**Background**
A garden brand that sells online wants a robotic lawn mower for large private gardens with banks, trees and flower beds. The owner unpacks it, sets it down inside a buried boundary wire and leaves it to mow, return to its charging station and go out again. It works unattended near people and pets, in sun and rain. It travels by parcel, and every failed unit comes back the same way. Planned volume is 60,000 a year.

**Goals**
- Cut a swath of at least 210 mm, at heights from 25 to 50 mm, set from the mower's own controls.
- Mow for 4.5 h on a charge, at a mean draw of 35 W from an 18 V system.
- Travel at 0.5 m/s or more, and climb 35% banks continuously.
- Recharge within about 2 h. The station, designed alongside, supplies up to 7 A.
- Slow down before large obstacles, be visible at dusk, and be traceable if stolen.
- Let the owner change worn blades with one ordinary key, without opening any sealed space.

**Constraints**
- At most 800 mm long, 620 mm wide and 350 mm high. At most 16 kg, with a place to carry it by.
- Protection to IP44.
- IEC 60335-2-107 applies. Blades must be at rest within 2 s of a stop, a lift or a tip-over.
- A stop control on top must work without software, and the mower must not restart until the user has acted on it again.
- Contact with an obstacle must be noticed at a push below 50 N, and repeated hits at full speed must do no harm.
- It must survive being set down from 40 mm onto one wheel.

**Design reasoning**

**What the lawn asks of it**

I start with energy. 35 W for 4.5 h is 158 Wh. One 18 V pack of 5.2 Ah holds 94 Wh and would be flat after 2.7 h, so I need two, with 187 Wh. They weigh 1.3 kg, and I budget 13.9 kg for the whole mower.

On a 35% bank the slope pulls with 136 N × 0.33 = 45 N. I add 6 N for rolling in grass, a guess of 5% of the load on the wheels. A hit at full speed carries ½ × 13.9 × 0.64² = 2.8 J. If the nose hangs up on a hump, half the weight, about 70 N, can rest on whatever lies lowest under the blades.

**Two wheels that push, two that follow**

Four driven wheels would grip better, but they need two more motors and scrub the turf in every turn. Two driven rear wheels steer by their difference in speed, and two casters carry the front. With a radius of 122 mm over the lugs, each drive wheel needs 51 × 0.122 / 2 = 3.1 N m. A 42 mm brushless gearmotor with a 50:1 reducer gives 3.5 N m rated and 5 N m peak. At 50 rpm it travels at 0.64 m/s.

Without a brake a stopped mower would creep on a bank, where the slope turns each wheel with 45 × 0.122 / 2 = 2.7 N m. So the inner 27 mm of each motor are a spring-applied brake of 0.1 N m, which holds 0.1 × 50 = 5 N m at the wheel without power. It takes 5 W to release and, at half the voltage, a quarter of that to stay so: 2.5 W for both. Even on top of the 35 W, that makes 37.5 × 4.5 = 169 of the 187 Wh. The price is that a stopped mower can't be pushed by hand, only carried.

The gearmotors lie on one line, one on each side of the batteries, and enter through the chassis' side walls. Each hangs from a PA6-GF30 cover with four screws over a sponge gasket, 3 mm thick in a gap of 2. The screw bosses are webbed together and backed by two ribs inside, because a wheel set down hard levers on them.

A sintered steel hub with a 24 mm hexagon turns the PP wheel. Its spigot passes through the wheel's floor, so the nut tightens on steel and the plastic can't creep it loose.

Each caster hangs on a bent 10 mm steel rod that is stem and axle in one. With half the mower's weight on one caster, 68 N at a lever of at most 56 mm, the rod sees 68 × 56 / 98 = 39 MPa. Mild steel, which yields at 235 MPa, bears that standing load. A drop from 40 mm is another matter: half the weight brings 68 × 0.04 = 2.7 J, and the rod yields at 235 × 98 / 56 = 411 N. To stay below that, the tyre would have to give 2 × 2.7 / 411 = 13 mm, and it is only 8 mm thick. The rod must become thicker or of harder steel.

**A sealed chassis under a loose body**

A single shell would be lighter, but it would need contact strips all round to feel a push. I use a sealed inner chassis, and float an outer body on four sprung posts. The body moves 10 mm each way, and magnets over Hall sensors at the rear read its shift. I estimate 37 N at 3.5 mm, where it counts as a collision.

From 5.5 mm on, rubber buffers help. The front two, at 150 N/mm each, take 150 × 4.5² = 3.0 J over the last 4.5 mm. The posts add ½ × 10.6 × 10² = 0.5 J, so together they cover the 2.8 J.

The front posts stand on plungers that rise 10 mm when the body is lifted, and this trips the lift sensors. The rear posts are fixed, so the tilt sensor has to notice a lift at the tail. It must also let 35% banks pass, so the blades could run on under a raised tail: the rear posts need plungers and lift sensors too, and the grip a switch that a hand trips.

Both chassis halves and the body are 3 mm ASA, which stands sunlight. The chassis halves meet over a 5 mm foam cord in a groove 3.5 mm deep, squeezed by 30% under 14 screws. At this volume every plastic part is moulded. That asks for draft throughout, and for slides at the motor ports and bumper holes.

**Cutting thin, and low to the ground**

A rigid 240 mm steel bar of 150 g would hold 21 J at 2,300 rpm, and could put all of it into a stone or a toe. Three blades of 2.5 g, free to swing on a disc, hold about 0.8 J each and fold back. They also cut with little power: the disc motor is rated at 0.1 N m, which is 24 W. The blades are ground on both long edges, so the disc can turn either way.

A 2 mm aluminium skid plate idles on a ball bearing under the disc, so grass and humps don't rub on a spinning face. Its 12 mm holes let a key, and the blade screw's 10 mm head, pass.

For the height I could raise the whole chassis on its wheels, or raise only the cutting unit. Raising the unit moves about 1.6 kg at most, not 13.9. The motor sits in a cup whose arm slides on two 10 mm stainless rods. A Tr8 × 2 screw lifts it. Its lead angle, atan(2 / 7π) = 5.2°, lies below the usual friction angle, so a hump can't drive it back.

The height motor's 220 rpm through 24:40 teeth gives 4.4 mm/s. It is rated for 100 N. The unit's 16 N hang 81 mm from the rods and press each end of the 30 mm bushes with 16 × 81 / 30 = 43 N, which at a friction of 0.2 adds 17 N to the lift. With a hump under the plate's rim the bushes can bind, so the height can only be relied on to change on free ground. A pleated rubber bellows closes the floor round the moving cup, where a sliding seal would have to work in wet clippings.

**Stopping without software**

The stop button is a wide orange flap behind the hatch, and it latches the hatch. Pressed by 3.8° it moves a magnet off its sensor, and at 6° it frees the hatch, whose own magnet then leaves a second sensor. Either sensor cuts the supply of both wheels and blades in hardware. The mower stays stopped until the hatch is shut again. While the supply is off, relays short the windings of the wheel and disc motors, and the wheel brakes are on.

A half press, between 3.8° and 6°, leaves the hatch shut, and with the sensors alone the supply would return as the flap springs back. So a flip-flop on the main board holds it off: the stop sensor clears it, and only the open hatch sets it again. When the hatch snaps shut, it pushes the flap back by the same 6° and trips the stop sensor once more. For 1 s after the hatch sensor finds its magnet, a timer therefore keeps the flip-flop set and the supply off. A hatch that is shut more slowly leaves the mower stopped.

**Wires, boards and bought parts**

The main board stands on edge at the rear wall with most of its plugs along the top. Looms run forward in hooks over the batteries to a side board and to the nose. One 16-pole cable with a spare loop serves everything in the lid. The body's leads enter through three grommets, with plugs coded so that none fits another's socket. Coils at nose and tail pick up the boundary wire.

I buy the motors, packs, bearings, lead screw, keypad, display, radio module with GNSS, and ultrasonic sensors.

**Putting it together, and getting back in**

The switch, the vent and the drives go into the lower chassis first, then the cutting unit, boards and batteries. The upper chassis comes complete with its console, plugs in once and is screwed down. Posts, casters and wheels follow, then bellows, guard, disc and blades from below. The body snaps onto its four balls last and its three plugs go in from below; it comes off in the reverse order. Blades change from below with a 2.5 mm key.

**Check against the brief**

- Size: met, about 725 × 560 × 315 mm from bumper to rear handle, against 800 × 620 × 350.
- Mass: budgeted at 13.9 kg against 16; the finished mower is to be weighed. The rear grip is part of the upper chassis.
- Swath and height: met, 240 mm against 210, and 20 to 60 mm against 25 to 50.
- 18 V and 4.5 h: met in energy with new packs, 187 Wh against 158, or 169 with the wheel brakes on top. Below 90% of their capacity they fall short, so their fade with age and cold has to be worked out with the supplier, or the cells must be larger. The mean draw of 35 W is to be tested in tall grass.
- Speed: met, 0.64 m/s against 0.5.
- 35% bank: 3.1 of 3.5 N m, with rolling at 5% of the load on the wheels. At 10% the margin is used up, so this and the grip on wet grass are to be tested. If torque runs short, a 60:1 reducer gives 4.2 N m at 0.53 m/s.
- Recharge: 10.4 Ah / 7 A = 1.5 h before the current tapers; to be tested.
- Obstacles, dusk and theft: provided by two ultrasonic sensors, two headlights and the radio module; their range is to be tested.
- Blade change: met, with one key from below.
- IP44: to be tested.
- Sun: the heat in the sealed chassis, with the packs charging, has to be worked out.
- Parcel: not shown; the packaging has to be designed and drop-tested.
- Blades at rest in 2 s: missed for a lift at the tail, as long as only the tilt sensor watches for it. For the rest, I estimate the disc's inertia at 0.001 kg m², so 0.001 × 241 / 0.16 = 1.5 s at peak torque. Shorted windings brake less as the disc slows; to be tested.
- Stop and restart: met, by the two sensors and the flip-flop in hardware. After a half press, too, the supply stays off until the hatch has been opened and shut.
- Contact below 50 N: estimated at 37 N; to be tested.
- Full-speed hits: the buffers and posts hold 3.5 J against 2.8. Repeated hits are to be tested.
- 40 mm drop onto a wheel: missed on a caster, by the sum for its rod; the drive wheels are to be tested.
- IEC 60335-2-107: missed for a foot's reach under the hem and for a lift at the tail; the rest is to be tested. Ahead of the drive wheels the skirt's hem stands 51 to 64 mm above the ground, which spares it on rough lawns but lets a foot reach further under. The blade tips stay about 150 mm inside the skirt's sides. The hem needs bars below it that keep a child's foot from the blades; how low they hang is to be tested with a foot probe, and costs ground clearance.

Some weak spots stay open. The cutting unit doesn't float, so humps load it directly: its arm and frame have to be worked out for 70 N at the skid plate's rim, 186 mm from the rods. I estimate that it nods at 55 Hz, above the disc's 38 Hz, and an unbalanced disc has to prove that margin, or the arm needs deeper ribs.

**Open points**

The model that follows still lacks these, and each holds up its release:

- lift sensing at the tail and grip: the rear plungers' wells have to find room beside the collision boards, and the grip's switch has to be sealed
- the bars under the hem: their height has to be found, and they have to clear the casters' swing
- stronger caster rods: their diameter and steel have to be chosen for the 40 mm drop

design.py (build123d, millimetres) builds the pieces and their assembly, and ends with product, the parts list, where each made piece names the folder of its shop programs. Its other words: bodies: what moves as one, the first standing still; joins: how the copies of a body hold; joints: a tree, each at 0 in the pose drawn; stops: copies that meet at the end of a range; loops: pins that close a linkage; couples: gears, screws, belts and cables; rolls: how it runs on the floor; springs: their two ends; cables: drawn only; order: each copy with the way it comes from, and how far; show: about six seconds of the product at work; along: threaded on before the wire is fixed; slings: cloth or cord fast to two bodies; bends: pressed aside as the other moves; yearly: how many are made in a year; spec: the ratings, loads, sizes and flows of such a product; drives: what moves each axis; tools: tool points with their payload; unit: two parts of one bought reducer or screw. Part 1 of 4:

FILE: design.py
"""Robotic lawn mower. The origin lies on the ground under the middle of the rear axle; the nose points to -y, the left side to +x."""

import math
from functools import cache

from build123d import *


WALL = 3  # chassis and drive mouldings
THIN = 2.5  # small mouldings
BODY_WALL, COVER_WALL = 3, 3.2
DRAFT, SLIGHT, SHUT_OFF = 1, 0.6, 4  # degrees: walls, ribs and bores, and edges at which steel shuts on steel
COVE, ROOT, FINE_ROOT = WALL / 2, 0.8, 0.5  # inside radii: between walls, at the roots of ribs and bosses, and where a neighbour comes close
PILOT = {2.9: 2.3, 3.5: 2.8, 4.2: 3.4}  # cored holes for thread-forming screws
CLEAR = {2.9: 3.2, 3: 3.4, 3.5: 3.9, 4: 4.5, 4.2: 4.6}
O_RINGS = {"Gearbox": (32, 2.5), "Cutting motor": (44, 2), "Guard": (71, 2), "Front cap": (6.5, 2), "Post cap": (26, 1.5)}  # bore and cord; squeezed by a seventh to a quarter

# ---- Skin: character lines of the left half, at stations from the nose to the tail
SKIN_FOOT = 40
#   foot         belt             outer ridge       inner ridge       valley            knee              crown             rim              lip
SKIN = [
    [(0, -564), (0, -559, 80), (0, -555, 108), (0, -550, 114), (0, -545, 120), (0, -533, 167), (0, -470, 208), (0, -410, 234), (0, -393, 218)],
    [(56, -561), (55, -556, 80), (55, -552, 108), (55, -547, 114), (54, -542, 120), (53, -532, 167), (52, -468, 208), (46, -406, 235), (40, -390, 219)],
    [(110, -551), (108, -547, 80), (107, -544, 109), (106, -539, 115), (105, -535, 121), (102, -526, 168), (92, -455, 215), (67, -392, 240), (56, -380, 223)],
    [(130, -545), (128, -541, 85), (126, -537, 128), (125, -532, 133), (124, -528, 139), (122, -521, 168), (108, -445, 219), (76, -376, 245), (63, -367, 227)],
    [(188, -518), (186, -515, 90), (183, -511, 134), (181, -507, 139), (179, -503, 144), (175, -498, 168), (140, -425, 222), (83, -356, 251), (69, -350, 232)],
    [(236, -480), (234, -478, 90), (231, -476, 137), (228, -473, 142), (225, -470, 147), (221, -467, 168), (165, -400, 224), (89, -335, 256), (74, -331, 237)],
    [(249, -458), (247, -456, 85), (245, -455, 115), (241, -453, 119), (237, -451, 124), (232, -447, 172), (175, -380, 229), (93, -318, 260), (78, -315, 241)],
    [(263, -392), (261, -392, 80), (259, -391, 110), (253, -390, 113), (247, -389, 116), (241, -388, 187), (182, -345, 237), (98, -293, 266), (83, -291, 246)],
    [(271, -320), (269, -320, 80), (267, -320, 110), (257, -318, 113), (247, -316, 116), (239, -323, 207), (178, -300, 248), (103, -263, 272), (88, -262, 252)],
    [(276, -215), (274, -223, 80), (272, -231, 111), (248, -235, 114), (224, -238, 117), (188, -247, 253), (152, -238, 270), (110, -220, 279), (95, -219, 259)],
    [(280, -95), (276, -92, 200), (264, -90, 284), (200, -86, 302), (175, -120, 268), (164, -122, 279), (140, -120, 286), (117, -116, 290), (102, -116, 270)],
    [(281, -10), (277, -10, 210), (263, -8, 287), (197, -10, 313), (166, -20, 283), (153, -22, 289), (133, -24, 292), (111, -26, 293), (97, -28, 273)],
    [(280, 85), (276, 80, 205), (259, 74, 284), (194, 62, 315), (162, 68, 283), (146, 60, 289), (122, 42, 294), (98, 14, 295), (86, 8, 275)],
    [(279, 128), (275, 121, 170), (272, 117, 214), (208, 128, 228), (165, 118, 252), (135, 98, 283), (108, 70, 294), (80, 42, 297), (71, 30, 277)],
    [(170, 152), (168, 147, 160), (165, 144, 205), (140, 141, 226), (115, 131, 253), (85, 111, 285), (66, 83, 296), (48, 54, 298), (43, 40, 278)],
    [(0, 159), (0, 154, 160), (0, 151, 203), (0, 146, 226), (0, 137, 253), (0, 116, 286), (0, 88, 297), (0, 58, 299), (0, 43, 279)],
]
CORNERS = {2: (2, 3, 4), 3: (2, 3, 4), 5: (2, 3, 4), 6: (2, 3, 4), 8: (5,), 9: (2, 3, 4, 5), 10: (2, 3, 4), 12: (2, 3, 4), 13: (0, 1, 2, 3)}  # station: the lines that turn a corner there
CORNER_BLEND = 34
BLENDS = {2: 9, 3: 16, 4: 20, 5: 14, 7: 7, 8: 5}  # line: how far its blend reaches

# ---- Body. Outlines are (x, y, corner radius) of the left half; profiles are (y, z, corner radius).
HEM = [(-600, 64), (-345, 62, 400), (-128, 51, 10), (-35, 196, 22), (49, 205, 300), (115, 203, 30), (170, 174)]
SEAM = [(60, -420, 10), (100, -522, 4), (165, -498, 250), (215, -461, 28), (229, -410, 150), (229, -324, 20), (180, -253, 20), (161, -120, 500), (152, 60, 50), (115, 102, 50), (0, 115, 600)]  # up to 6 inside the ridge at the flanks
SEAM_Z, SEAM_GAP, SEAM_WALL = 160, 0.8, 2.4
DECK_DROP = 8  # the body runs on under the cover
DECK_OPENING = [(64, -410.5, 25), (93.5, -340, 200), (113, -220, 400), (120, -110, 400), (112, -10, 100), (82, 46, 40), (0, 62, 200)]
GATE_NOTCHES, GATE_NOTCH = [(0, -402), (112, -150), (0, 52)], 20  # where its four gates are cut off that opening's edge
PAN, PAN_Z = [(70, -396, 5), (128, -380, 30), (184, -312, 25), (162, -190, 10), (70, -190, 5)], 218  # under the sensor scoop
FENDER_POCKET, FENDER_POCKET_Z = [(150, -64, 4), (176, -35, 8), (182, 50, 8), (150, 84, 4)], 284
NOSE_FOOT, NOSE_FOOT_Z, NOSE_TIP_Y, NOSE_TIP_Z, NOSE_TILT = -549, 110, -531, 212, 8
NOSE_HALF, NOSE_BACK = 35, -424
NOSE_FLANK = [(140, 60, -529), (208, 30, -512)]  # it blends the nose's sides into the skin: z, half width, front
BADGE_HALF, BADGE_Z, BADGE_DEPTH = 26, 141, 0.8
CAP_OUTLINE = [(33, 0, 5), (34.5, 7), (48, 7, 1.5), (48, 72, 6), (41, 90, 6), (41, 106, 3)]
CAP_THICK = 3.5
GATE_PAD = (6, 1.6)  # an upright face on the cap's rear edge, at which its gate is cut off flush
CAP_SCREWS, CAP_BOSS = [(0, 24), (0, 74)], 10
STRIP_THICK, STRIP_Y, STRIP_LENGTH, STRIP_LIP, STRIP_PEG_X = 0.5, 39, 60, 4, 26
STRIP_EDGE, STRIP_BEND = 49.2, 1.5
STRIP_HOLES, STRIP_HOLE = [(STRIP_PEG_X + 2, -20), (STRIP_PEG_X + 2, 20)], 3
STRIP_TAB_X, STRIP_TAB, STRIP_DROP = 15, 4.8, 13  # for a 4.8 x 0.5 flat receptacle
LAMP_AT, LAMP_TURN = (156, -504, SEAM_Z), 25
LAMP_POCKET = [(-59, -14, 1), (61, -14, 1), (55, 35, 3), (-50, 35, 3)]
LAMP_GUSSET, LAMP_GUSSET_THICK = [(-20, 0), (25, 0), (-20, -40)], 2  # its profile under each pocket's outer wall
LENS_LENGTH, LENS_HEIGHT, LENS_WALL = 100, 7, 1.5
LAMP_SCREWS, LAMP_PLUG = [(-34, 27), (34, 27)], (0, 24)
COVER_SCREWS = [(112, -462, 191), (200, -380, 199), (150, -128, 266), (58, 86, 278)]  # x, y, seat
COVER_OPENING = [(54.5, -392, 27), (76, -330, 200), (95, -220, 500), (102, -110, 500), (93, -5, 80), (66, 35, 36), (0, 42, 200)]
SCOOP_Y, SCOOP_TIP_Y, SCOOP_LEAN = -235, -400, 4
SCOOP = [(116, 300, 1), (118, 253, 4), (124, 244, 4), (141, 244, 6), (158, 261, 6), (166, 300, 1)]
SCOOP_TIP = [(84, 300, 1), (86, 247, 1), (88, 240, 1), (93, 240, 1), (100, 246, 1), (106, 300, 1)]
HOOD = [(114, 258, 1), (160, 255, 1), (152, 277, 6), (122, 283, 5)]
HOOD_TAIL, HOOD_TAIL_Y = [(126, 258, 1), (152, 255, 1), (146, 278, 6), (130, 281, 5)], -150
SONAR_X, SONAR_Z, SONAR_D = 136, 261, 16
SONAR_LEAD_Y, SONAR_SLOT = -200, 8  # the lead is laid in from the console's opening, with its plug on
CLIP_BORE, CLIP_REACH, CLIP_WIDTH, CLIP_TAB = 6.4, 13, 9.5, 2  # three clips under screws of the body hold its leads
BUMPER_THICK, BUMPER_ROWS = 4, 20
BUMPER_END = [(-410, 118), (-374, 60)]
BUMPER_PANEL, BUMPER_PANEL_DEPTH = [(112, 94, 3), (134, 120, 5), (224, 127, 5), (236, 94, 3)], 1  # sunk into each raised end: x, z, corner radius
STUDS, STUD_Z, STUD_D = [(40, -555), (135, -538), (205, -502)], 86, 7  # x and the skirt's y
STUD_GRIP = [(1.5, 4.2), (1, 5.6), (2, 7)]  # each stud: its root in the bumper, and its length to the barb
END_HOOK = [(251.5, -434), (255, -434), (261, -402), (255.5, -402, 0.5), (255.3, -392, 1.5), (252, -392, 1)]  # at each end of the bumper: its finger slides behind the skirt, and its heel snaps into the slot
END_HOOK_THICK, END_SLOT, END_SLOT_PLAY = 3.6, 5, 0.3  # the slot's height, and its play at each end

# ---- Body suspension
FRONT_POST, REAR_POST = (156, -290), (113, 60)
FRONT_DECK, REAR_DECK = 172, 200
POST_FOOT, POST_SPRING, POST_HEIGHT = 5, 28, 47  # from the deck: to the spring, its length, to the middle of the ball
POST_WIRE, POST_SPIGOT, POST_GRIP, BALL_D = 2.5, 12, 8, 12
SPIGOT_R, FERRULE, FERRULE_COLLAR = POST_SPIGOT / 2 + 0.04, 7.5, 2  # a ferrule is crimped over each end of a spring, and its collar into a groove of the stem
CRIMP_GROOVE = (0.8, 0.4)  # width and depth; the ferrules' dents are left off
SOCKET_HOLE, SOCKET_WELL = 20, 34
WELL_DRAIN, WELL_DRAIN_INSET = 2.5, 1.6  # rain leaves the wells of the rear sockets and of the collision magnets
POST_TILT, LIFT = 21, 10  # the body shifts 10 each way, and its front rises 10
BUFFER_SPIGOT, BUFFER_D, BUFFER_WALL, BUFFER_HEIGHT, BUFFER_GAP = 16.6, 36, 10, 20, 5.5  # rubber, 150 N/mm: the front two and the posts take 3.5 J within the 10, and a hit at full speed brings 3
FRONT_BUFFER, REAR_BUFFER_Z = (138, -234), 214  # the front ones stand in collars of the body; the rear ones end its swing to the sides
WELL_D, WELL_DEPTH, PLUNGER_D, PLUNGER_FLANGE = 23, 29, 13, 3
BOOT_SEAT, BOOT_CUFF, BOOT_PLEATS, BOOT_PLEAT_DEPTH, BOOT_WALL, BOOT_STRETCH = 24.6, 6, 4, 4, 0.8, 1.06  # a boot, whose cuffs are stretched by 6%, and an O-ring keep each lift plunger dry
LIFT_SPRING_D, LIFT_WIRE = 20.5, 1.3
HALL_PITCH, HALL_BOARD, HALL_GAP = 38, (14, 46), 2  # each sensor lies in this gap, on the back of its board
MAGNET_D, MAGNET_LENGTH, MAGNET_LIP = 6, 10, 1  # 80 mT at a lift sensor, and 8 when lifted; it lets go under 15
BUMP_PITCH, BUMP_BOARD = 60, (14, 68)
BUMP_AT, BUMP_GAP, BUMP_WELL = (130, 16), 3.5, 16  # 33 mT at a collision sensor; a shift of 3.5, which takes 37 N, is a collision

# ---- Chassis
RIM_Z, TUB_Z, FLOOR_Z, POCKET_Z, CHASSIS_DRAFT = 160, 50, 106, 122, 3
CHASSIS = [(128, 128, 22), (180, 72, 22), (180, -54, 22), (133, -84, 18), (126, -205, 18), (184, -238, 22), (186, -316, 22), (120, -350, 16), (106, -422, 28), (0, -425, 800)]
TUB_RAMP, DECK_RAMP = (-72, -100), (-66, -96)
SIDE_POCKET = [(112, -196, 8), (230, -196, 8), (230, -372, 8), (112, -372, 8)]
FLANGE, CORD_D, GROOVE_DEPTH, GROOVE_WIDTH, GROOVE_AT = 9.5, 5, 3.5, 6.8, 3.7
LUGS, LUG_OUT = [(-1, 0.8), (0, 0.6), (2, 0.5), (3, 0.8), (5, 0.7), (7, 0.55), (8, 0.45)], 13.5  # side of the outline, and how far along it
APRON_OUT, APRON_Y, APRON_Z, GRIP_HALF, GRIP_Z = 30, 116, 72, 58, 104  # the rear handle
HANDLE_RIBS, HANDLE_RIB, GUSSET_Z = (10, 30, 50, 96, 116), 2.8, 190  # 6 MPa with the mower hanging from the grip
LABEL, LABEL_AT, LABEL_DEPTH = (70, 30), (0, 60), 0.4  # the recess for the rating plate
SPRUE_AT, SWITCH_GUARD = (0, -60), 6  # the sprue's stub stays on the tub
PORTS, PORT_D, PORT_RISE = [(22, -380), (46, -380), (70, -380)], 16, 22
PORT_PLUGS = {"charging": 2, "lamp": 3, "sonar": 5}  # the flats round each plug's nose, so that none enters another's socket
SWITCH_AT, SERVICE_AT, SERVICE_D, SERVICE_STRAP, VENT_AT, VENT_D = (0, 98), (96, 84), 24, 42, (-96, 70), 12
SERVICE_PITCH, SERVICE_RISE = 34, 12  # the socket behind the service cap
TOWER, TOWER_Z = [(52, -366, 20), (73, -250, 200), (79, -18, 40), (54, 24, 22)], 252
TOWER_RAMP = [(-372, 211), (-262, TOWER_Z)]

# ---- Console: y, top, shoulder x and z, edge x and z
CONSOLE = [(-370, 242, 37, 240, 51, 225), (-300, 260, 55, 258, 68, 244), (-235, 274, 66, 272, 79, 259), (-165, 287, 70, 284, 84, 269), (-100, 295, 70, 292, 85, 274),
           (-35, 298, 66, 295, 81, 277), (35, 296, 54, 293, 69, 276)]
CONSOLE_PLAN, CONSOLE_BEVEL, CONSOLE_SKIRT = [(42, -363), (125, -250), (125, -42), (46, 28)], 42, 8
TONGUE, HATCH_FRONT, HATCH_BACK, LID_GAP = 45, (-250, -239), (-61, -77), 1  # each end: y in the middle and at the sides
HINGE_GAP = 4
HATCH_PIN, BUTTON_PIN, PIN_D, PIN_LENGTH, PIN_HEAD = (-247, 265), (-46, 261), 3, 89, (4.6, 1)
HATCH_OPENS, BUTTON_SWING = 70, 9
KNUCKLES, HINGE_LUGS, LUG_TOP = [(41.5, 44), (34, 36.5), (10, 12.5)], [(36.9, 41.1), (7.4, 9.6)], 2.9  # the stop button has the first of each only
BUTTRESS, BUTTRESS_TOP, HATCH_TAIL = 4, 258, 11.8  # the open hatch's tails bear on it, behind and below the pin
CATCHES, CATCH_WIDTH, CATCH_DEPTH, CATCH_RAMP, CATCH_NOSE = (-9, 0, 9), 3.4, 4, 9, 1.2  # the button's edge moves back 5.4, and frees the hatch at 6 degrees
HATCH_WIRE, HATCH_COIL, HATCH_PITCH, HATCH_TURNS, HATCH_LEG, HATCH_LEG_SLOPES = 1.2, 4, 1.5, 8, 22, (17.8, 15)
BUTTON_SPRING_AT, BUTTON_SPRING_D, BUTTON_WIRE, BUTTON_SEAT = (0, 0), 12, 1, 288
BUTTON_POST, BUTTON_TOE = (61, -67), 50  # at rest the button stands on two posts, and pressed on two toes
BUTTON_MAGNET, BUTTON_MAGNET_Z = 5, TOWER_Z + 0.9
STOP_AT, STOP_ARM_Z = (BUTTON_POST[0], -96), 258.5  # on an arm of the left post: 45 mT at the stop sensor, under 15 from 3.8 degrees on, and 5 when pressed
HATCH_SENSOR, HATCH_REST = (0, -82), (58, -134, -120)  # 75 mT at the hatch sensor, and under 15 from 2.2 degrees on
SPIGOT_TOP = 269
FRONT_CAP_SCREWS = [(28, -326, 222.5), (36, -280, 239.5)]
SEAL_BOSS, SEAL_WELL, SEAL_LEAD, SEAL_LEAD_ANGLE = 6.6, 10, 1.5, 18  # each O-ring lies on a ledge of its well, and a boss enters it by a cone
KEYPAD_AT, KEYPAD, KEY_BOARD, KEY_BOARD_Z, KEY_SCREWS = (0, -154), (104, 124), (100, 116), 240, [(44, -52), (44, 52)]
DISPLAY_Y, DISPLAY, WINDOW, PANE = -26, (72, 46, 6), (64, 38), (74, 48)  # 2.8 inch
RADIO_AT, RADIO, RADIO_PITCH = (0, -300, 208), (56, 30, 6), 46

# ---- Drive
AXLE_Z, WHEEL_X, WHEEL_WIDTH = 122, 219, 36
TREAD_R, RIM_R, LUG_COUNT, LUG_LENGTH, LUG_WIDTH = 116, 110, 24, 15, 5
WHEEL_FACE, SIDEWALL_R, SPOKES = 34, 97, 6
WHEEL_WINDOW, WINDOW_DEPTH = [(31, 0, 4), (92, -26, 6), (92, 26, 6)], 10
TREAD_TAB = [(100, -22, 1), (100, 22, 1), (75, 11, 3), (75, -11, 3)]
HUB_X, HUB_AF, HUB_FLOOR, NUT_WELL, HUB_CAP_D, WHEEL_SCREW_R = 216, 24, 16, 42, 58, 58
HUB_ROOM, CRUSH_RIB, CRUSH_PITCH, CRUSH = 0.3, 1.6, 7, 0.04  # two crush ribs on each flat take up the socket's room and draft
HUB_SPIGOT, HUB_PINCH, WHEEL_WASHER = 17, 0.04, (8.4, 24, 2)  # the nut draws the washer solid onto the hub's spigot, which passes the wheel's floor
CAP_LEG, CAP_LEG_WIDTH, CAP_BARB = (18.5, 20), 8, 0.6  # two legs snap through the floor of the nut's well, and the cap is prised off
MOTOR_X, MOTOR_D, GEARBOX_X, GEARBOX_D, GEARBOX_FACE, GEARBOX_PCD = 62, 42, 150, 36, 209, 27
BRAKE_LENGTH = 27  # the motor's inner end; its spring holds 5 N m at the wheel
GEARBOX_GROOVE = (196, 32.5, 3.3)  # for its O-ring: middle, root diameter, width
SHAFT_D, SHAFT_FLAT, SHAFT_END = 12, 5, 252
MOTOR_PORT_D, COVER_X, COVER_SIZE, COVER_HOLES = 46, 190, (94, 54), (36, 18)
GASKET, PORT_FACE = 3, COVER_X - 2  # closed-cell sponge, squeezed by a third
PORT_RIB, PORT_RIB_THICK = [(153, TUB_Z), (155, 140, 10), (180, 156), (180, TUB_Z)], 3.6  # x and z: two of them inside the tub back each port's webbed bosses
CASTER_AT, CASTER_R, CASTER_TRAIL, CASTER_HALF = (160, -370), 50, 38, 22.5
TREAD_GROOVES, CASTER_HUB_RING = (-7, 7), 17
ROD_D, ROD_BEND, ROD_THREAD, ROD_END = 10, 15, 16, 17.5  # each end stands this far out of its bearings
STEM_Z, SPACER, CASTER_RIM = (118, 118 + 2 * CASTER_HALF), 4, 42.5
SLEEVE_D, SLEEVE_WALL = 14, 1.8
CASTER_TRAY = [(188, -323, 6), (188, -394, 16), (136, -394, 8), (136, -350, 8)]
TRAY_CELLS, TRAY_DRAIN, TRAY_DRAIN_PCD = 6, 4, 33  # the tray's ribs part it into cells, and each has its drain
REAR_TIES, REAR_TIE = [(174, -338), (160, -345), (146, -353)], 33  # ribs from the tray to the wall behind it, and on under the floor
NOSE_TIES, NOSE_TIE = (-364, -377), [(104, 107), (144, 118), (144, RIM_Z), (104, RIM_Z)]  # x and z: to the nose's wall, and down to where it turns into the floor
BEARING_6900, BEARING_625 = (10, 22, 6, 13.8), (5, 16, 5, 8.5)  # bore, outside, width, inner ring

# ---- Cutting unit, at a cutting height of 40
SPINDLE, CUT_Z, CUT_WIDTH, HEIGHT_TRAVEL = (0, -225), 40, 240, 20
BLADE, BLADE_PIVOT, BLADE_HOLE, BLADE_BEVEL = (35, 18, 0.6), 93, 6.3, 20
DISC_R, DISC_WEB_Z, DISC_PAD_Z, DISC_PCD = 102, 45, 41, 32
INSERT_HOLE, INSERT_LENGTH, INSERT_BOSS = 5.6, 8, 12.6  # for a standard M4 heat-set insert, whose knurl is 6.3
SKID_R, SKID_Z, SKID_PCD, SKID_THICK = 105, 32, 35, 2  # 70 N at the rim lift it 2.2 of the 3.8 to the blade screws
GUARD_R, CUP_Z, CUP_D, ARM_Z, BUSH_LENGTH, GUARD_PCD = 104, 57, 80, 147, 30, 62
CUT_MOTOR_D, CUT_MOTOR_LENGTH, CUT_MOTOR_PCD, CUT_SHAFT, CUT_FLAT, CUT_HUB_D, CUT_HUB_PILOT, CUT_HUB_TOP = 52, 66, 36, 10, 4, 44, 18, 53
OPENING_D, CUFF, PLEATS, PLEAT_DEPTH, BELLOWS_WALL = 92, 8, 3, 8, 1.2
CUFF_WALL, CUFF_SQUEEZE = 1.8, 0.35
FRAME_Z, FRAME_SCREWS = 124, [(54, -118), (42, -266)]
FRAME = [(69, -88, 10), (69, -154, 10), (56, -196, 20), (52, -276, 10), (0, -282, 100)]
PILLAR_X, PILLAR_D, CHEEK_ENDS = 60, 14, [(65, -94), (49.5, -213)]  # two braced pillars hold the bridge, and with it the rods' tops
LIFT_Y, GUIDE_X, GUIDE_D, GUIDE_Z, GUIDE_THREAD = -144, 42, 10, (117, 200), 9
BUSH_BORE = GUIDE_D + 0.1
LEAD_D, LEAD_PITCH, LEAD_NUT_Z, LEAD_NUT_PCD = 8, 2, 158, 17  # Tr8 x 2, self-locking
MODULE, GEAR_TEETH, PINION_TEETH, GEAR_Z, GEAR_WIDTH, LIFT_MOTOR_WAY = 1, 40, 24, 111, 8, 70
LIFT_MOTOR_D, LIFT_MOTOR_LENGTH, LIFT_MOTOR_PCD = 33, 48, 24

# ---- Batteries and boards
PACK, PACK_AT = (38, 140, 58), (21, 18)  # ten 18650 cells each
HOLDER_SCREWS, HOLDER_Z = [(57, 70), (57, -36)], 92
HOOKS, HOOK_ROOM, HOOK_WIDTH = [(33, -30), (33, 20)], 12, 8  # they carry the looms over the packs
PCB = 1.6
MAIN_BOARD, MAIN_AT, MAIN_RIBS, MAIN_FEET = (236, 100), (0, 114, 112), (38, 112), (28, 104)
RAIL_TOP, RAIL_WALL, RAIL_GRIP, FUNNEL = 150, 3.6, 4.5, 5  # rails hold the main board upright within 1.2, and the lid's slots catch it within 3
SIDE_BOARD, SIDE_AT = (100, 36), (72, -216, 133)
LOOP_BOARD, LOOP_PITCH, COIL_PITCH = (168, 22), 112, 152
LOOP_AT, REAR_LOOP_AT = (0, -404, 117), (0, 88, 188)  # a left and a right coil in the nose, and again under the tail's deck
LAMP_BOARD, LAMP_BOARD_Y = (90, 23.5), 19.5
PLUGS = {  # the middle of each keyed socket, on its board
    "main": {"left wheel": (101, 38), "nose": (78, 38), "charging": (56, 38), "left battery": (20, 38), "right battery": (-20, 38), "console": (-56, 38), "disc": (-82, 38), "right wheel": (-101, 38),
             "loop": (-52, 21), "switch": (30, -22), "service": (96, -22)},
    "side": {"main": (32, 9), "height": (12, 11), "lamp": (-8, 11), "sonar": (-28, -9)},
    "loop": {"out": (0, 5)},
    "key": {"main": (24, 46), "stop": (-28, 48), "hatch": (-28, 40), "bump": (-32, 12), "loop": (34, 12), "keypad": (0, 50), "radio": (0, -50), "lift": (-26, -50)},
    **dict.fromkeys(("hall", "bump"), {"out": (-3, 9)}),
    "lamp": {"in": (LAMP_PLUG[0], LAMP_PLUG[1] - LAMP_BOARD_Y)},
}


# ================================================================ Shapes that many pieces share
def slope(degrees):
    return math.tan(math.radians(degrees))


def both(points):
    """Places of the left side, and their twins on the right."""
    return [(side * p[0], *p[1:]) for p in points for side in (1, -1)]


def whole(half):
    """The outline whose left half is given."""
    return half + [(-p[0], *p[1:]) for p in reversed(half) if p[0]]


def box(x0, x1, y0, y1, r=0):
    return [(x0, y0, r), (x1, y0, r), (x1, y1, r), (x0, y1, r)]


def polar(radius, degrees):
    return radius * math.cos(math.radians(degrees)), radius * math.sin(math.radians(degrees))


def outline(points, grow=0.0, z=0.0):
    """A closed outline through (x, y, corner radius), grown outward."""
    spots = [Vector(p[0], p[1], z) for p in points]
    sense = math.copysign(1, sum(a.cross(b).Z for a, b in zip(spots, spots[1:] + spots[:1])))
    corners = []
    for before, here, after, point in zip(spots[-1:] + spots, spots, spots[1:] + spots[:1], points):
        a, b = (here - before).normalized(), (after - here).normalized()
        turn = math.atan2(a.cross(b).Z, a.dot(b))
        right = Vector(a.Y + b.Y, -a.X - b.X).normalized()
        here = here + right * (sense * grow / math.cos(turn / 2))
        r = max(point[2] + grow * math.copysign(1, turn * sense), 0.4) if point[2:] and point[2] else 0
        back = r * math.tan(abs(turn) / 2)
        corners.append((here - a * back, here - right * math.copysign(r / math.cos(turn / 2) - r, turn), here + b * back, r))
    edges = []
    for (start, mid, end, r), following in zip(corners, corners[1:] + corners[:1]):
        if r:
            edges.append(Edge.make_three_point_arc(start, mid, end))
        edges.append(Edge.make_line(end, following[0]))
    return Wire(edges)


def prism(points, z0, z1, draft=DRAFT, grow=0.0):
    """It has the outline at z0 and narrows toward z1; with a negative draft it widens."""
    return Solid.make_loft([outline(points, grow, z0), outline(points, grow - abs(z1 - z0) * slope(draft), z1)], ruled=True)


def peg(x, y, d, z0, z1, draft=DRAFT):
    """A round prism."""
    plane, height = Plane((x, y, z0), x_dir=(1, 0, 0), z_dir=(0, 0, math.copysign(1, z1 - z0))), abs(z1 - z0)
    return Solid.make_cone(d / 2, d / 2 - height * slope(draft), height, plane) if draft else Solid.make_cylinder(d / 2, height, plane)


def across(profile, x0, x1, draft=0, grow=0.0):
    """A side profile drawn out along x."""
    return Plane.YZ * prism(profile, x0, x1, draft, grow)


def turned(profile):
    """A profile of (radius, z, corner radius), turned about z."""
    return Solid.revolve(Plane.XZ * Face(outline(profile)), 360, Axis.Z)


def rounded(solid, radius, end=-1):
    """The solid with the edges of its top (or, with end 0, its bottom) rounded."""
    return solid.fillet(radius, solid.edges().group_by(Axis.Z)[end])


def creases(solid, inside=True):
    """The edges at which two faces meet in a sharp inside corner, or else in a sharp outside one."""
    seen, found = {}, ShapeList()
    for face in solid.faces():
        for edge in face.edges():
            if edge in seen:
                turn = face.normal_at(edge @ 0.5).cross(seen[edge].normal_at(edge @ 0.5)).dot(edge % 0.5)
                if turn * (-1 if inside else 1) > 0.4:
                    found.append(edge)
            seen[edge] = face
    return found


def at_level(edges, *levels):
    return [edge for edge in edges if any(all(abs((edge @ t).Z - z) < 0.01 for t in (0, 0.5, 1)) for z in levels)]


def tube(x, y, outside, inside, z0, z1, draft=DRAFT):
    """A boss that stands on z0; its wall thins toward z1."""
    return peg(x, y, outside, z0, z1, draft) - peg(x, y, inside, z0, z1, -draft)


def rib(a, b, thick, z0, z1, draft=SLIGHT):
    """A straight rib from a to b that stands on z0."""
    side = Vector(a[1] - b[1], b[0] - a[0]).normalized() * (thick / 2)
    return prism([(p[0] + s * side.X, p[1] + s * side.Y) for p, s in ((a, 1), (a, -1), (b, -1), (b, 1))], z0, z1, draft)


def flatted(d, flat, z0, z1):
    """A shaft or hole with one flat, toward +x."""
    return peg(0, 0, d, z0, z1, 0) & prism(box(-d, flat, -d, d), z0, z1, 0)


def hexagon(across_flats):
    return [polar(across_flats / math.sqrt(3), 60 * k) for k in range(6)]


def circle_of(count, diameter, start=0):
    return [polar(diameter / 2, start + 360 * k / count) for k in range(count)]


def around(solid, count, start=0):
    return [Rot(0, 0, start + 360 * k / count) * solid for k in range(count)]


def centred(size, x=0, y=0, r=0):
    return box(x - size[0] / 2, x + size[0] / 2, y - size[1] / 2, y + size[1] / 2, r)


def face_groove(seal, z0, way):
    """For an O-ring in a flat face: three quarters of its cord deep, and filled to four fifths."""
    bore, cord = O_RINGS[seal]
    return tube(0, 0, bore + 2.3 * cord, bore - 0.3 * cord, z0, z0 + way * 0.75 * cord)


def with_twin(half):
    """The left half, joined to its mirror image."""
    return half.fuse(half.mirror(Plane.YZ), glue=True)


# ================================================================ Skin
def flip(p):
    return Vector(-p.X, p.Y, p.Z)


def eased(points, blends, sharp):
    """Control points for one line: it runs smoothly through the points, and turns the sharp ones within their blend."""
    legs = [b - a for a, b in zip(points, points[1:])]
    way = lambda k: (legs[k - 1].normalized() * legs[k].length ** 0.5 + legs[k].normalized() * legs[k - 1].length ** 0.5).normalized()
    out = [points[0]]
    for k, leg in enumerate(legs):
        a, b = (leg if j in sharp or j in (0, len(legs)) else way(j) * leg.length for j in (k, k + 1))
        spots = [min(blends[k] / leg.length, 1 / 3)] if k in blends else []
        spots += [1 - min(blends[k + 1] / leg.length, 1 / 3)] if k + 1 in blends else []
        out += [points[k] + leg * (t * t * (3 - 2 * t)) + a * (t * (1 - t) ** 2) - b * (t * t * (1 - t)) for t in spots] + [points[k + 1]]
    return out


@cache
def net(wall=0.0):
    """The control net of the skin's left half, or of the face that lies wall under it."""
    if wall:
        p, out = net(), []
        for i in range(1, len(p) - 1):
            row = []
            for j, here in enumerate(p[i]):
                near = p[i][max(j - 1, 0):j + 2]
                normals = [a.cross(c - b).normalized() for a in (here - p[i - 1][j], p[i + 1][j] - here) for b, c in zip(near, near[1:])]
                mean = sum(normals, Vector()).normalized()
                row.append(here - mean * (wall * len(normals) / sum(mean.dot(n) for n in normals)))
            out.append([Vector(row[0].X, row[0].Y, SKIN_FOOT - wall), *row[1:-1], p[i][-1] - Vector(0, 0, wall)])
        return [[flip(v) for v in out[0]], *out, [flip(v) for v in out[-1]]]
    floor = lambda x, y, z: Vector(0.5 * x, 0.85 * y - 25, 263 + 0.11 * y)  # closes the opening, and is cut away
    rows = [[Vector(*r[0], SKIN_FOOT), *map(Vector, r[1:]), floor(*r[-1])] for r in SKIN]
    lines = []
    for j in range(len(rows[0])):
        line = [flip(rows[1][j]), *(r[j] for r in rows), flip(rows[-2][j])]
        line = eased(line, {k + 1: CORNER_BLEND for k in CORNERS}, [k + 1 for k in CORNERS if j in CORNERS[k]])[2:-2]
        lines.append([flip(line[0]), *line, flip(line[-1])])
    return [eased(list(row), BLENDS, BLENDS) for row in zip(*lines)]


def spans(points, ends):
    """Quadratic arcs along a control polygon; with ends, they run out to its first and last point."""
    mids = [(a + b) / 2 for a, b in zip(points, points[1:])]
    if ends:
        mids[0], mids[-1] = points[0], points[-1]
    return list(zip(mids, points[1:], mids[1:]))


def patches(poles):
    """The smooth faces of a control net, and the arcs of its four borders: foot, top, front and back."""
    rows = [spans(row, True) for row in poles]
    grid = [list(zip(*(spans([r[j][k] for r in rows], False) for k in range(3)))) for j in range(len(rows[0]))]
    faces = [Face.make_bezier_surface([list(arc) for arc in patch]) for strip in grid for patch in strip]
    return faces, [[p[k] for p in grid[k]] for k in (0, -1)] + [[[arc[k] for arc in strip[k]] for strip in grid] for k in (0, -1)]


@cache
def skin(wall=0.0):
    """The left half of all that lies inside the skin, or wall under it."""
    faces, borders = patches(net(wall))
    foot, top, front, back = ([Edge.make_bezier(*arc) for arc in border] for border in borders)
    shut = [Edge.make_line(line[0] @ 0, line[-1] @ 1) for line in (foot, top)]
    return Solid(Shell(faces + [Face(Wire(edges)) for edges in (foot + shut[:1], top + shut[1:], front + back + shut)]))


# ================================================================ Body
LEFT = prism(box(0, 400, -700, 300), 0, 400, 0)
NOSE = Location((0, NOSE_TIP_Y, NOSE_TIP_Z), (NOSE_TILT, 0, 0))  # the top face of the nose
LAMPS = [Location((side * LAMP_AT[0], *LAMP_AT[1:]), (0, 0, side * LAMP_TURN)) for side in (1, -1)]
SCOOP_END = Plane((0, SCOOP_Y, SONAR_Z), x_dir=(1, 0, 0), z_dir=(0, -1, slope(SCOOP_LEAN)))
CAP_SEATS = [(0, (NOSE * Pos(u, v)).position.Y, (NOSE * Pos(u, v)).position.Z - CAP_BOSS) for u, v in CAP_SCREWS]
POSTS = [(*FRONT_POST, FRONT_DECK), (*REAR_POST, REAR_DECK)]
SOCKET_RISE = POST_HEIGHT - 1  # from a deck to the floor that holds the socket
BUMP_MAGNET_Z = REAR_DECK + BUMP_GAP
BUMP_FLOOR = BUMP_MAGNET_Z + MAGNET_LENGTH + BODY_WALL
BUFFERS = [(*FRONT_BUFFER, FRONT_DECK), (BUMP_AT[0] - BUMP_WELL / 2 - BODY_WALL - BUFFER_GAP - BUFFER_D / 2, BUMP_AT[1], REAR_BUFFER_Z)]


def under_hem():
    return across(HEM + [(HEM[-1][0], 0), (HEM[0][0], 0)], -400, 400)


def nose_block(wall):
    rise = 130
    lean = (NOSE_TIP_Y - NOSE_FOOT) * rise / (NOSE_TIP_Z - NOSE_FOOT_Z)
    plan = lambda half, y: whole([(half, y, 7), (half + 8, NOSE_BACK, 7)])
    block = Solid.make_loft([outline(plan(NOSE_HALF + 2, NOSE_FOOT), -wall, NOSE_FOOT_Z - wall), outline(plan(NOSE_HALF - 3, NOSE_FOOT + lean), -wall, NOSE_FOOT_Z + rise - wall)], ruled=True)
    flank = Solid.make_loft([outline(whole([(half, y, 9), (half + 8, NOSE_BACK - 2, 9)]), -1.1 * wall, z) for z, half, y in NOSE_FLANK], ruled=True)
    return (block + flank) & NOSE * prism(box(-80, 80, -60, 160), -wall, -150, 0) & LEFT


def lamp_gusset():
    """Carries the outer wall of the left lamp's pocket on, down to the skirt's ridge."""
    front, back = (Vector(p[:2]) for p in LAMP_POCKET[1:3])
    out = (back - front).normalized().cross(Vector(0, 0, 1)) * (BODY_WALL - LAMP_GUSSET_THICK / 2)
    web = rib(tuple(front + out), tuple(back + out), LAMP_GUSSET_THICK, -BODY_WALL, LAMP_GUSSET[-1][1])
    return LAMPS[0] * (web & across(LAMP_GUSSET, 0, 100))


@cache
def body_form(wall):
    """The left half of the body's outside, or of the room that lies wall under it; the edges that become the body's inside corners are rounded."""
    well = lambda x, y, z, d: peg(x, y, d + 2 * wall, z - wall, 330, -2)
    rebate = prism(whole(SEAM), SEAM_Z - wall, 330, -SLIGHT, min(wall, SEAM_WALL)) & LEFT
    lamp = LAMPS[0] * prism(LAMP_POCKET, -wall, 50, -2, wall)
    pockets = [prism(FENDER_POCKET, FENDER_POCKET_Z - wall, 330, -8, wall), lamp, NOSE * prism(box(-44, 44, 60, 107, 3), -wall, 30, -10, wall)]
    wells = [prism(PAN, PAN_Z - wall, 330, -2, wall), well(*REAR_POST, REAR_DECK + SOCKET_RISE, SOCKET_WELL), well(*BUMP_AT, BUMP_FLOOR, BUMP_WELL), *[well(x, y, z, 10) for x, y, z in COVER_SCREWS + CAP_SEATS]]
    if wall:
        pockets += [lamp_gusset(), *[LAMPS[0] * peg(u, v, 6.5, 0, -10) for u, v in LAMP_SCREWS]]
        pockets += [peg(*BUMP_AT, MAGNET_D + 3.4, BUMP_MAGNET_Z, BUMP_FLOOR - 1, -SLIGHT) - peg(*BUMP_AT, MAGNET_D + 0.1, BUMP_MAGNET_Z, BUMP_FLOOR - 1, 0)]
        wells += [tube(*FRONT_BUFFER, BUFFER_D + 2 * (BUFFER_GAP + 2.2), BUFFER_D + 2 * BUFFER_GAP, FRONT_DECK + 4, PAN_Z - 1, -SLIGHT)]
    with BuildPart() as form:
        add(skin(wall), clean=False)
        add(nose_block(wall), clean=False)
        add(rebate - Pos(0, 0, -DECK_DROP) * skin(wall), mode=Mode.SUBTRACT, clean=False)
        add(pockets, mode=Mode.SUBTRACT, clean=False)
        add(wells, mode=Mode.SUBTRACT, clean=False)
    if wall:
        roots = {edge for edge in form.edges(Select.NEW) if math.dist(tuple(edge @ 0)[:2], BUMP_AT) > MAGNET_D}  # the magnet's seat stays square
        corners = lambda solid: creases(solid, inside=False).filter_by_position(Axis.X, 0.1, 300)
        room = form.part.fillet(COVE, [edge for edge in corners(form.part) if edge in roots])
        front = corners(room).filter_by_position(Axis.Y, NOSE_TIP_Y, NOSE_BACK)
        nose = front.filter_by_position(Axis.X, 0, NOSE_HALF + 5)
        behind_lamp = [edge for edge in front.filter_by_position(Axis.Z, SEAM_Z + 15, PAN_Z) if lamp.shell().distance_to(edge @ 0.5) < 0.01]
        return room.fillet(FINE_ROOT, [*nose, *behind_lamp, *at_level(front, SEAM_Z - wall)])
    return form.part.fillet(ROOT, [edge for edge in creases(form.part) if edge.length > COVE])


def deck_opening():
    return prism(whole(DECK_OPENING), 205, 330, -SHUT_OFF, -4.5)


def body_windows():
    """What is sunk into the body's left half from above: the console's opening, holes, two drains, slots for a sonar lead and a charging tab, and the badge's panel."""
    tab = (NOSE * Pos(STRIP_TAB_X, STRIP_Y)).position
    badge = Location((0, NOSE_FOOT, NOSE_FOOT_Z), (math.degrees(math.atan2(NOSE_TIP_Z - NOSE_FOOT_Z, NOSE_TIP_Y - NOSE_FOOT)), 0, 0))
    return [deck_opening(),
            *[peg(x, y, SOCKET_HOLE, z + SOCKET_RISE - BODY_WALL - 1, z + SOCKET_RISE + 1, 0) for x, y, z in POSTS],
            *[peg(x, y, CLEAR[3.5], z - BODY_WALL - 1, z + 1, -DRAFT) for x, y, z in COVER_SCREWS + CAP_SEATS],
            prism(box(tab.X - 2, tab.X + 3, tab.Y - 6, tab.Y + 6, 1), tab.Z - BODY_WALL - 3, tab.Z + 3, -SHUT_OFF, -0.2),
            prism(box(SONAR_X - 40, SONAR_X + SONAR_SLOT / 2, SONAR_LEAD_Y - SONAR_SLOT / 2, SONAR_LEAD_Y + SONAR_SLOT / 2, 3), PAN_Z - BODY_WALL - 1, PAN_Z + 1, -DRAFT),
            *[peg(x, y + d / 2 - WELL_DRAIN_INSET, WELL_DRAIN, z - BODY_WALL - 1, z + 1, -DRAFT) for (x, y), d, z in ((BUMP_AT, BUMP_WELL, BUMP_FLOOR), (REAR_POST, SOCKET_WELL, REAR_DECK + SOCKET_RISE))],
            LAMPS[0] * prism(centred((14, 10), *LAMP_PLUG, 2), -BODY_WALL - 1, 1, -DRAFT),
            *[LAMPS[0] * peg(u, v, PILOT[2.9], 1, -7.5, SLIGHT) for u, v in LAMP_SCREWS],
            badge * prism(box(-BADGE_HALF, BADGE_HALF, BADGE_Z - NOSE_FOOT_Z, 120, 5), -BADGE_DEPTH, 1, -30)]


def stud_holes(reach=10):
    return [Plane.XZ * peg(x, STUD_Z, STUD_D + 0.2, -y - 9, -y + reach, -SLIGHT) for x, y in STUDS]


def end_slot(reach=20):
    """For the hook at the bumper's left end."""
    (x, heel), _, (_, throat) = END_HOOK[:3]
    return across(centred((throat - heel + 2 * END_SLOT_PLAY, END_SLOT), (heel + throat) / 2, STUD_Z, 1), x - 5, x + reach, -SLIGHT)


def make_body():
    with BuildPart() as half:
        add(body_form(0), clean=False)
        add(body_form(BODY_WALL), mode=Mode.SUBTRACT, clean=False)
        add([under_hem(), *body_windows(), *stud_holes(), end_slot()], mode=Mode.SUBTRACT, clean=False)
        add([peg(x, y, GATE_NOTCH, 205, 330, 0) for x, y in GATE_NOTCHES], mode=Mode.SUBTRACT, clean=False)
    return with_twin(half.part)


def cover_plan(grow=0):
    return prism(whole(SEAM), SEAM_Z - grow, 330, 0, grow - SEAM_GAP)


@cache
def cover_form(wall, plan=None):
    """The left half of the cover's outside, with the sensor's scoop and hood, or of the room that lies wall under it, as far as a plan."""
    section = lambda points, y, grow: Plane.XZ * outline(points, grow, -y)
    scoop = Solid.make_loft([section(SCOOP_TIP, SCOOP_TIP_Y - wall, wall), SCOOP_END * outline([(x, z - SONAR_Z, r) for x, z, r in SCOOP], wall, -wall)], ruled=True)
    hood = Solid.make_loft([section(HOOD, SCOOP_Y - 1, -wall), section(HOOD_TAIL, HOOD_TAIL_Y, -wall)], ruled=True)
    with BuildPart() as form:
        add(skin(wall) & (cover_plan(wall) if plan is None else plan), clean=False)
        add(hood, clean=False)
        add([scoop, *[peg(x, y, 7, z, z + 25, -DRAFT) for x, y, z in COVER_SCREWS if wall]], mode=Mode.SUBTRACT, clean=False)
    return form.part


def cover_opening():
    return prism(whole(COVER_OPENING), 205, 330, -SHUT_OFF, -1)


def cover_pilots():
    return [peg(x, y, PILOT[3.5], z - 1, z + 11, SLIGHT) for x, y, z in COVER_SCREWS]


def sonar_hole(reach=6):
    return Plane.XZ * peg(SONAR_X, SONAR_Z, SONAR_D, -SCOOP_Y + 2, -SCOOP_Y - reach, 0)


def make_top_cover():
    with BuildPart() as half:
        add(cover_form(0), clean=False)
        add(cover_form(COVER_WALL), mode=Mode.SUBTRACT, clean=False)
        add([cover_opening(), sonar_hole(), *cover_pilots()], mode=Mode.SUBTRACT, clean=False)
    return with_twin(half.part)


def bumper_band(inner, outer, top=0.6):
    """The left half of a band round the skirt's front, which follows the steps of its ridge."""
    sides = [patches([[Vector(r[0].X, r[0].Y, SKIN_FOOT), r[1], r[2], r[2] + (r[3] - r[2]) * (top - 0.07 * offset)] for r in net(-offset)[:BUMPER_ROWS]]) for offset in (inner, outer)]
    edges = [Face.make_bezier_surface([list(a), list(b)]) for one, other in zip(sides[0][1], sides[1][1]) for a, b in zip(one, other)]
    return Solid(Shell(sides[0][0] + sides[1][0] + edges))


def make_bumper():
    (y0, z0), (y1, z1) = BUMPER_END
    r = STUD_D / 2
    with BuildPart() as half:
        add(bumper_band(0.05, BUMPER_THICK))
        add([under_hem(), across([(y0, z0), (y1, z1), (y1, 0), (0, 0), (0, z0)], -10, 300)], mode=Mode.SUBTRACT)
        add(bumper_band(BUMPER_THICK - BUMPER_PANEL_DEPTH, BUMPER_THICK + 1) & Plane.XZ * prism(BUMPER_PANEL, 450, 570, -DRAFT), mode=Mode.SUBTRACT)
        for (x, y), (root, grip) in zip(STUDS, STUD_GRIP):  # barbed studs
            stud = turned([(0, -root), (r, -root), (r, grip), (r + 0.8, grip), (r - 1, grip + 5), (0, grip + 5)])
            add(Location((x, y, STUD_Z), (-90, 0, 0)) * stud)
        taper = Plane.XZ * prism(box(0, 300, STUD_Z - END_HOOK_THICK / 2, STUD_Z + END_HOOK_THICK / 2), 1 - END_HOOK[0][1], -1 - END_HOOK[-1][1], SLIGHT)
        add(prism(END_HOOK, STUD_Z - END_HOOK_THICK, STUD_Z + END_HOOK_THICK, 0) & taper)
    return with_twin(half.part)


def make_nose_cap():
    """The nose's top with its two fins; it clamps the charging strips."""
    (width, height), rear = GATE_PAD, CAP_OUTLINE[-1][1]
    with BuildPart() as part:
        add(NOSE * rounded(prism(whole(CAP_OUTLINE), 0, CAP_THICK, 14), 1))
        add(NOSE * across([(rear - 2, 0), (rear, 0), (rear + height * slope(NOSE_TILT - DRAFT), height), (rear - 2, height)], -width / 2, width / 2))
        add([NOSE * prism(centred((52, STRIP_LENGTH + 0.6), side * 36, STRIP_Y), -1, STRIP_THICK, 14) for side in (1, -1)], mode=Mode.SUBTRACT)
        add([NOSE * peg(x, STRIP_Y + y, STRIP_HOLE - 0.2, STRIP_THICK, 0, 14) for x, y in both(STRIP_HOLES)])
        for x, y, z in CAP_SEATS:
            add(peg(x, y, 7, z, z + CAP_BOSS + 1.5, -DRAFT))
            add(peg(x, y, PILOT[3.5], z, z + 10.5, SLIGHT), mode=Mode.SUBTRACT)
    return part.part


def make_charging_strip():
    """Lies under a fin; its lip is the contact, and its tab reaches into the nose."""
    t, r, edge = STRIP_THICK, STRIP_BEND, STRIP_EDGE
    with BuildPart() as part:
        add(Plane.XZ * prism([(STRIP_PEG_X - 3, 0), (edge + t, 0, r + t), (edge + t, STRIP_LIP), (edge, STRIP_LIP), (edge, t, r), (STRIP_PEG_X - 3, t)], -STRIP_LENGTH / 2, STRIP_LENGTH / 2, 0))
        add(Plane.XZ * prism([(STRIP_PEG_X, 0), (STRIP_PEG_X, t), (STRIP_TAB_X, t, r + t), (STRIP_TAB_X, -STRIP_DROP), (STRIP_TAB_X + t, -STRIP_DROP), (STRIP_TAB_X + t, 0, r)], -STRIP_TAB / 2, STRIP_TAB / 2, 0))
        add([peg(x, y, STRIP_HOLE, 0, t, 0) for x, y in STRIP_HOLES], mode=Mode.SUBTRACT)
    return part.part


def lens_plan():
    half = LENS_LENGTH / 2
    return [(-half, 5.5, 1.5), (0, 0.5, 300), (half, 5.5, 1.5), (half - 3, 18, 2), (-half + 3, 18, 2)]


def make_lamp_lens():
    with BuildPart() as part:
        add(prism(lens_plan(), 0, LENS_HEIGHT, 2))
        add([prism(box(u - 4, u + 4, 17, v + 4, 1.5), PCB, PCB + LENS_WALL) for u, v in LAMP_SCREWS])
        add(rounded(prism([(x, y, max(r, LENS_WALL + 1.2)) for x, y, r in lens_plan()], 0, LENS_HEIGHT - LENS_WALL, 2, -LENS_WALL), ROOT), mode=Mode.SUBTRACT)
        add(prism(centred((LAMP_BOARD[0] + 0.6, LAMP_BOARD[1]), 0, LAMP_BOARD_Y), 0, PCB), mode=Mode.SUBTRACT)
        add([peg(u, v, CLEAR[2.9], 0, 5, 0) for u, v in LAMP_SCREWS], mode=Mode.SUBTRACT)
    return part.part


def make_sonar():
    r = SONAR_D / 2 - 0.05
    with BuildPart() as part:
        add(turned([(0, 0), (r, 0, 0.5), (r, -4), (r + 1, -4), (r + 1, -6), (7, -6), (7, -14), (0, -14)]))
    return part.part


# ================================================================ Body suspension
def make_socket():
    """Snaps into the body, and onto a post's ball, whose middle is its origin."""
    hole, under, ball = SOCKET_HOLE / 2, -1 - BODY_WALL, BALL_D / 2
    with BuildPart() as part:
        add(turned([(ball - 0.7, -3), (8.5, under - 2), (14, under - 2, 0.6), (14, under), (hole, under), (hole, -1), (hole + 0.8, -1), (8.6, 2.5), (7, 8.5, 4), (0, 8.5), (0, -3)]))
        Sphere(ball + 0.05, mode=Mode.SUBTRACT)
    return part.part


def crimp_groove(z):
    """In a post's stem, under the middle of a ferrule's collar."""
    width, depth = CRIMP_GROOVE
    return turned([(PLUNGER_D / 2 - depth, z), (PLUNGER_D / 2 + depth, z - width), (PLUNGER_D / 2 + depth, z + width)])


def post_flange():
    end = HALL_PITCH / 2 + 5
    ears = [peg(0, side * HALL_PITCH / 2, CLEAR[2.9], 0, THIN, 0) for side in (1, -1)]
    return prism([(19.5, 0, 16), (3, end, 3), (-3, end, 3), (-19.5, 0, 16), (-3, -end, 3), (3, -end, 3)], 0, THIN) - ears

def make_post_head():
    """Its origin is the middle of the ball."""
    seat, r, stem = POST_FOOT + POST_SPRING - POST_HEIGHT, SPIGOT_R, PLUNGER_D / 2
    with BuildPart() as part:
        Sphere(BALL_D / 2)
        add(turned([(0, seat - POST_GRIP), (r - 0.6, seat - POST_GRIP), (r, seat - POST_GRIP + 1), (r, seat), (stem, seat), (stem, seat + FERRULE_COLLAR), (4, seat + FERRULE_COLLAR + 1, 1.5), (4, 0), (0, 0)]))
        add([peg(0, 0, 4, seat - POST_GRIP, 2.5, SLIGHT), peg(0, 0, 6, seat - POST_GRIP, seat - 1), crimp_groove(seat + FERRULE_COLLAR / 2)], mode=Mode.SUBTRACT)
    return part.part


def make_plunger():
    """Carries a front post, and rises when the body is lifted. It is moulded round its magnet, and its origin is at the deck."""
    r, stem, top, magnet = SPIGOT_R, PLUNGER_D / 2, POST_FOOT + POST_GRIP, MAGNET_LIP - WELL_DEPTH
    with BuildPart() as part:
        add(turned([(0, -WELL_DEPTH), (WELL_D / 2 - 0.8, -WELL_DEPTH), (WELL_D / 2 - 0.8, PLUNGER_FLANGE - WELL_DEPTH), (stem, PLUNGER_FLANGE - WELL_DEPTH),
                    (stem, POST_FOOT), (r, POST_FOOT), (r, top - 1), (r - 0.6, top), (0, top)]))
        add([peg(0, 0, 4, -WELL_DEPTH, magnet), peg(0, 0, MAGNET_D, magnet, magnet + MAGNET_LENGTH, 0), peg(0, 0, MAGNET_D - 1, magnet + MAGNET_LENGTH, top, -DRAFT)], mode=Mode.SUBTRACT)
        add(crimp_groove(POST_FOOT - FERRULE_COLLAR / 2), mode=Mode.SUBTRACT)
    return part.part


def make_post_cap():
    """Guides the plunger, seats its spring and its boot, and ends its stroke."""
    stop = PLUNGER_FLANGE + LIFT - WELL_DEPTH
    with BuildPart() as part:
        add([post_flange(), peg(0, 0, 17.4, 0, stop, SLIGHT), tube(0, 0, BOOT_SEAT, BOOT_SEAT - 4, THIN, THIN + BOOT_CUFF, SLIGHT)])
        add([peg(0, 0, PLUNGER_D + 0.25, stop, THIN, -SLIGHT), face_groove("Post cap", 0, 1)], mode=Mode.SUBTRACT)
    return part.part


def make_post_foot():
    """Carries a rear post, and is screwed to the deck."""
    r, stem, top = SPIGOT_R, PLUNGER_D / 2, POST_FOOT + POST_GRIP
    with BuildPart() as part:
        add([post_flange(), turned([(0, 0), (stem, 0), (stem, POST_FOOT), (r, POST_FOOT), (r, top - 1), (r - 0.6, top), (0, top)])])
        add([peg(0, 0, 6.5, 0, top - THIN), crimp_groove(POST_FOOT - FERRULE_COLLAR / 2)], mode=Mode.SUBTRACT)
    return part.part


def boot_line():
    """The boot's inside, from the cap's seat up to the top of the upper ferrule."""
    top, seat, neck = POST_FOOT + POST_SPRING + FERRULE_COLLAR, BOOT_SEAT / 2 / BOOT_STRETCH, (POST_SPIGOT / 2 + POST_WIRE + 0.8) / BOOT_STRETCH
    low, high, root, folds = THIN + BOOT_CUFF + 0.5, top - BOOT_CUFF, neck + 1.9, 2 * BOOT_PLEATS
    pleats = [(root + BOOT_PLEAT_DEPTH * (k % 2), low + (high - low) * k / folds) for k in range(1, folds)]
    return [(seat, THIN), (seat, low), *pleats, (neck, high), (neck, top)]


def make_post_boot():
    """Its cuffs are stretched over the cap's seat and the upper ferrule; its origin is at the deck."""
    line = boot_line()
    (seat, foot), (_, low), (neck, high), (_, top) = *line[:2], *line[-2:]
    outer = [(seat + 2, foot), (seat + 2, low), *[(r + 2 * BOOT_WALL, z) for r, z in line[2:-2]], (neck + 2, high), (neck + 1.7, top + 1, 1), (PLUNGER_D / 2, top + 1), (PLUNGER_D / 2, top)]
    with BuildPart() as part:
        add(turned(line + outer[::-1]))
    return part.part


def make_buffer():
    """Stretched over a spigot of the upper chassis."""
    with BuildPart() as part:
        add(tube(0, 0, BUFFER_D, BUFFER_D - 2 * BUFFER_WALL, 0, BUFFER_HEIGHT, 0))
    return part.part


def coil_spring(outside, wire, length):
    with BuildPart() as part:
        add(tube(0, 0, outside, outside - 2 * wire, 0, length, 0))  # the room that its coils take as fitted
    return part.part


def make_post_spring():
    return coil_spring(POST_SPIGOT + 2 * POST_WIRE, POST_WIRE, POST_SPRING)


def make_lift_spring():
    return coil_spring(LIFT_SPRING_D, LIFT_WIRE, WELL_DEPTH - PLUNGER_FLANGE)


def make_button_spring():
    return coil_spring(BUTTON_SPRING_D, BUTTON_WIRE, BUTTON_SEAT - TOWER_Z)


# ================================================================ Chassis
TUB_TOP, FLOOR_TOP = TUB_Z + WALL, FLOOR_Z + WALL
LIFT_MOTOR = (polar(MODULE * (GEAR_TEETH + PINION_TEETH) / 2, LIFT_MOTOR_WAY)[0], LIFT_Y + polar(MODULE * (GEAR_TEETH + PINION_TEETH) / 2, LIFT_MOTOR_WAY)[1])
COLLAR_D = OPENING_D + 2 * WALL
SIDE_POSTS = [(SIDE_AT[0] + PCB / 2, SIDE_AT[1] + side * (SIDE_BOARD[0] / 2 + 3.7)) for side in (1, -1)]
SIDE_TOP = SIDE_AT[2] + SIDE_BOARD[1] / 2
LOOP_SCREWS, REAR_LOOP_SCREWS = (both([(LOOP_PITCH / 2, y)]) for _, y, _ in (LOOP_AT, REAR_LOOP_AT))
POST_SCREWS = [(x, y + side * HALL_PITCH / 2, z) for x, y, z in both(POSTS) for side in (1, -1)]
SERVICE_SCREW = (SERVICE_AT[0], SERVICE_AT[1] - SERVICE_STRAP)
SERVICE_POSTS = [(SERVICE_AT[0] + side * SERVICE_PITCH / 2, SERVICE_AT[1]) for side in (1, -1)]
AXLES = [Location((0, 0, AXLE_Z), (0, 90 * side, 0)) for side in (1, -1)]  # z runs outward
COVER_SCREW_SPOTS = [(a * COVER_HOLES[1], b * COVER_HOLES[0]) for a in (1, -1) for b in (1, -1)]
HALL_WALLS = both([(*FRONT_POST, FRONT_DECK - WELL_DEPTH - THIN)]) + [(*spot, TOWER_Z - WALL) for spot in (STOP_AT, HATCH_SENSOR)] + both([(*BUMP_AT, REAR_DECK - WALL)])  # over the lift, stop, hatch and collision sensors
HALL_PLACES = [Location((x, y, z - HALL_GAP), (0, 180, 0) if x > 0 else (180, 0, 0 if x else -90)) for x, y, z in HALL_WALLS]  # the socket faces down, and inward or to the rear
HALL_BOSS = 10.6
HALL_SCREWS = [(place * Pos(0, side * pitch / 2, PCB)).position for place, pitch in zip(HALL_PLACES, [HALL_PITCH] * 4 + [BUMP_PITCH] * 2) for side in (1, -1)]
KEY_SPOTS = [(KEYPAD_AT[0] + x, KEYPAD_AT[1] + y) for x, y in both(KEY_SCREWS)]
RADIO_SCREWS = [(side * RADIO_PITCH / 2, RADIO_AT[1]) for side in (1, -1)]
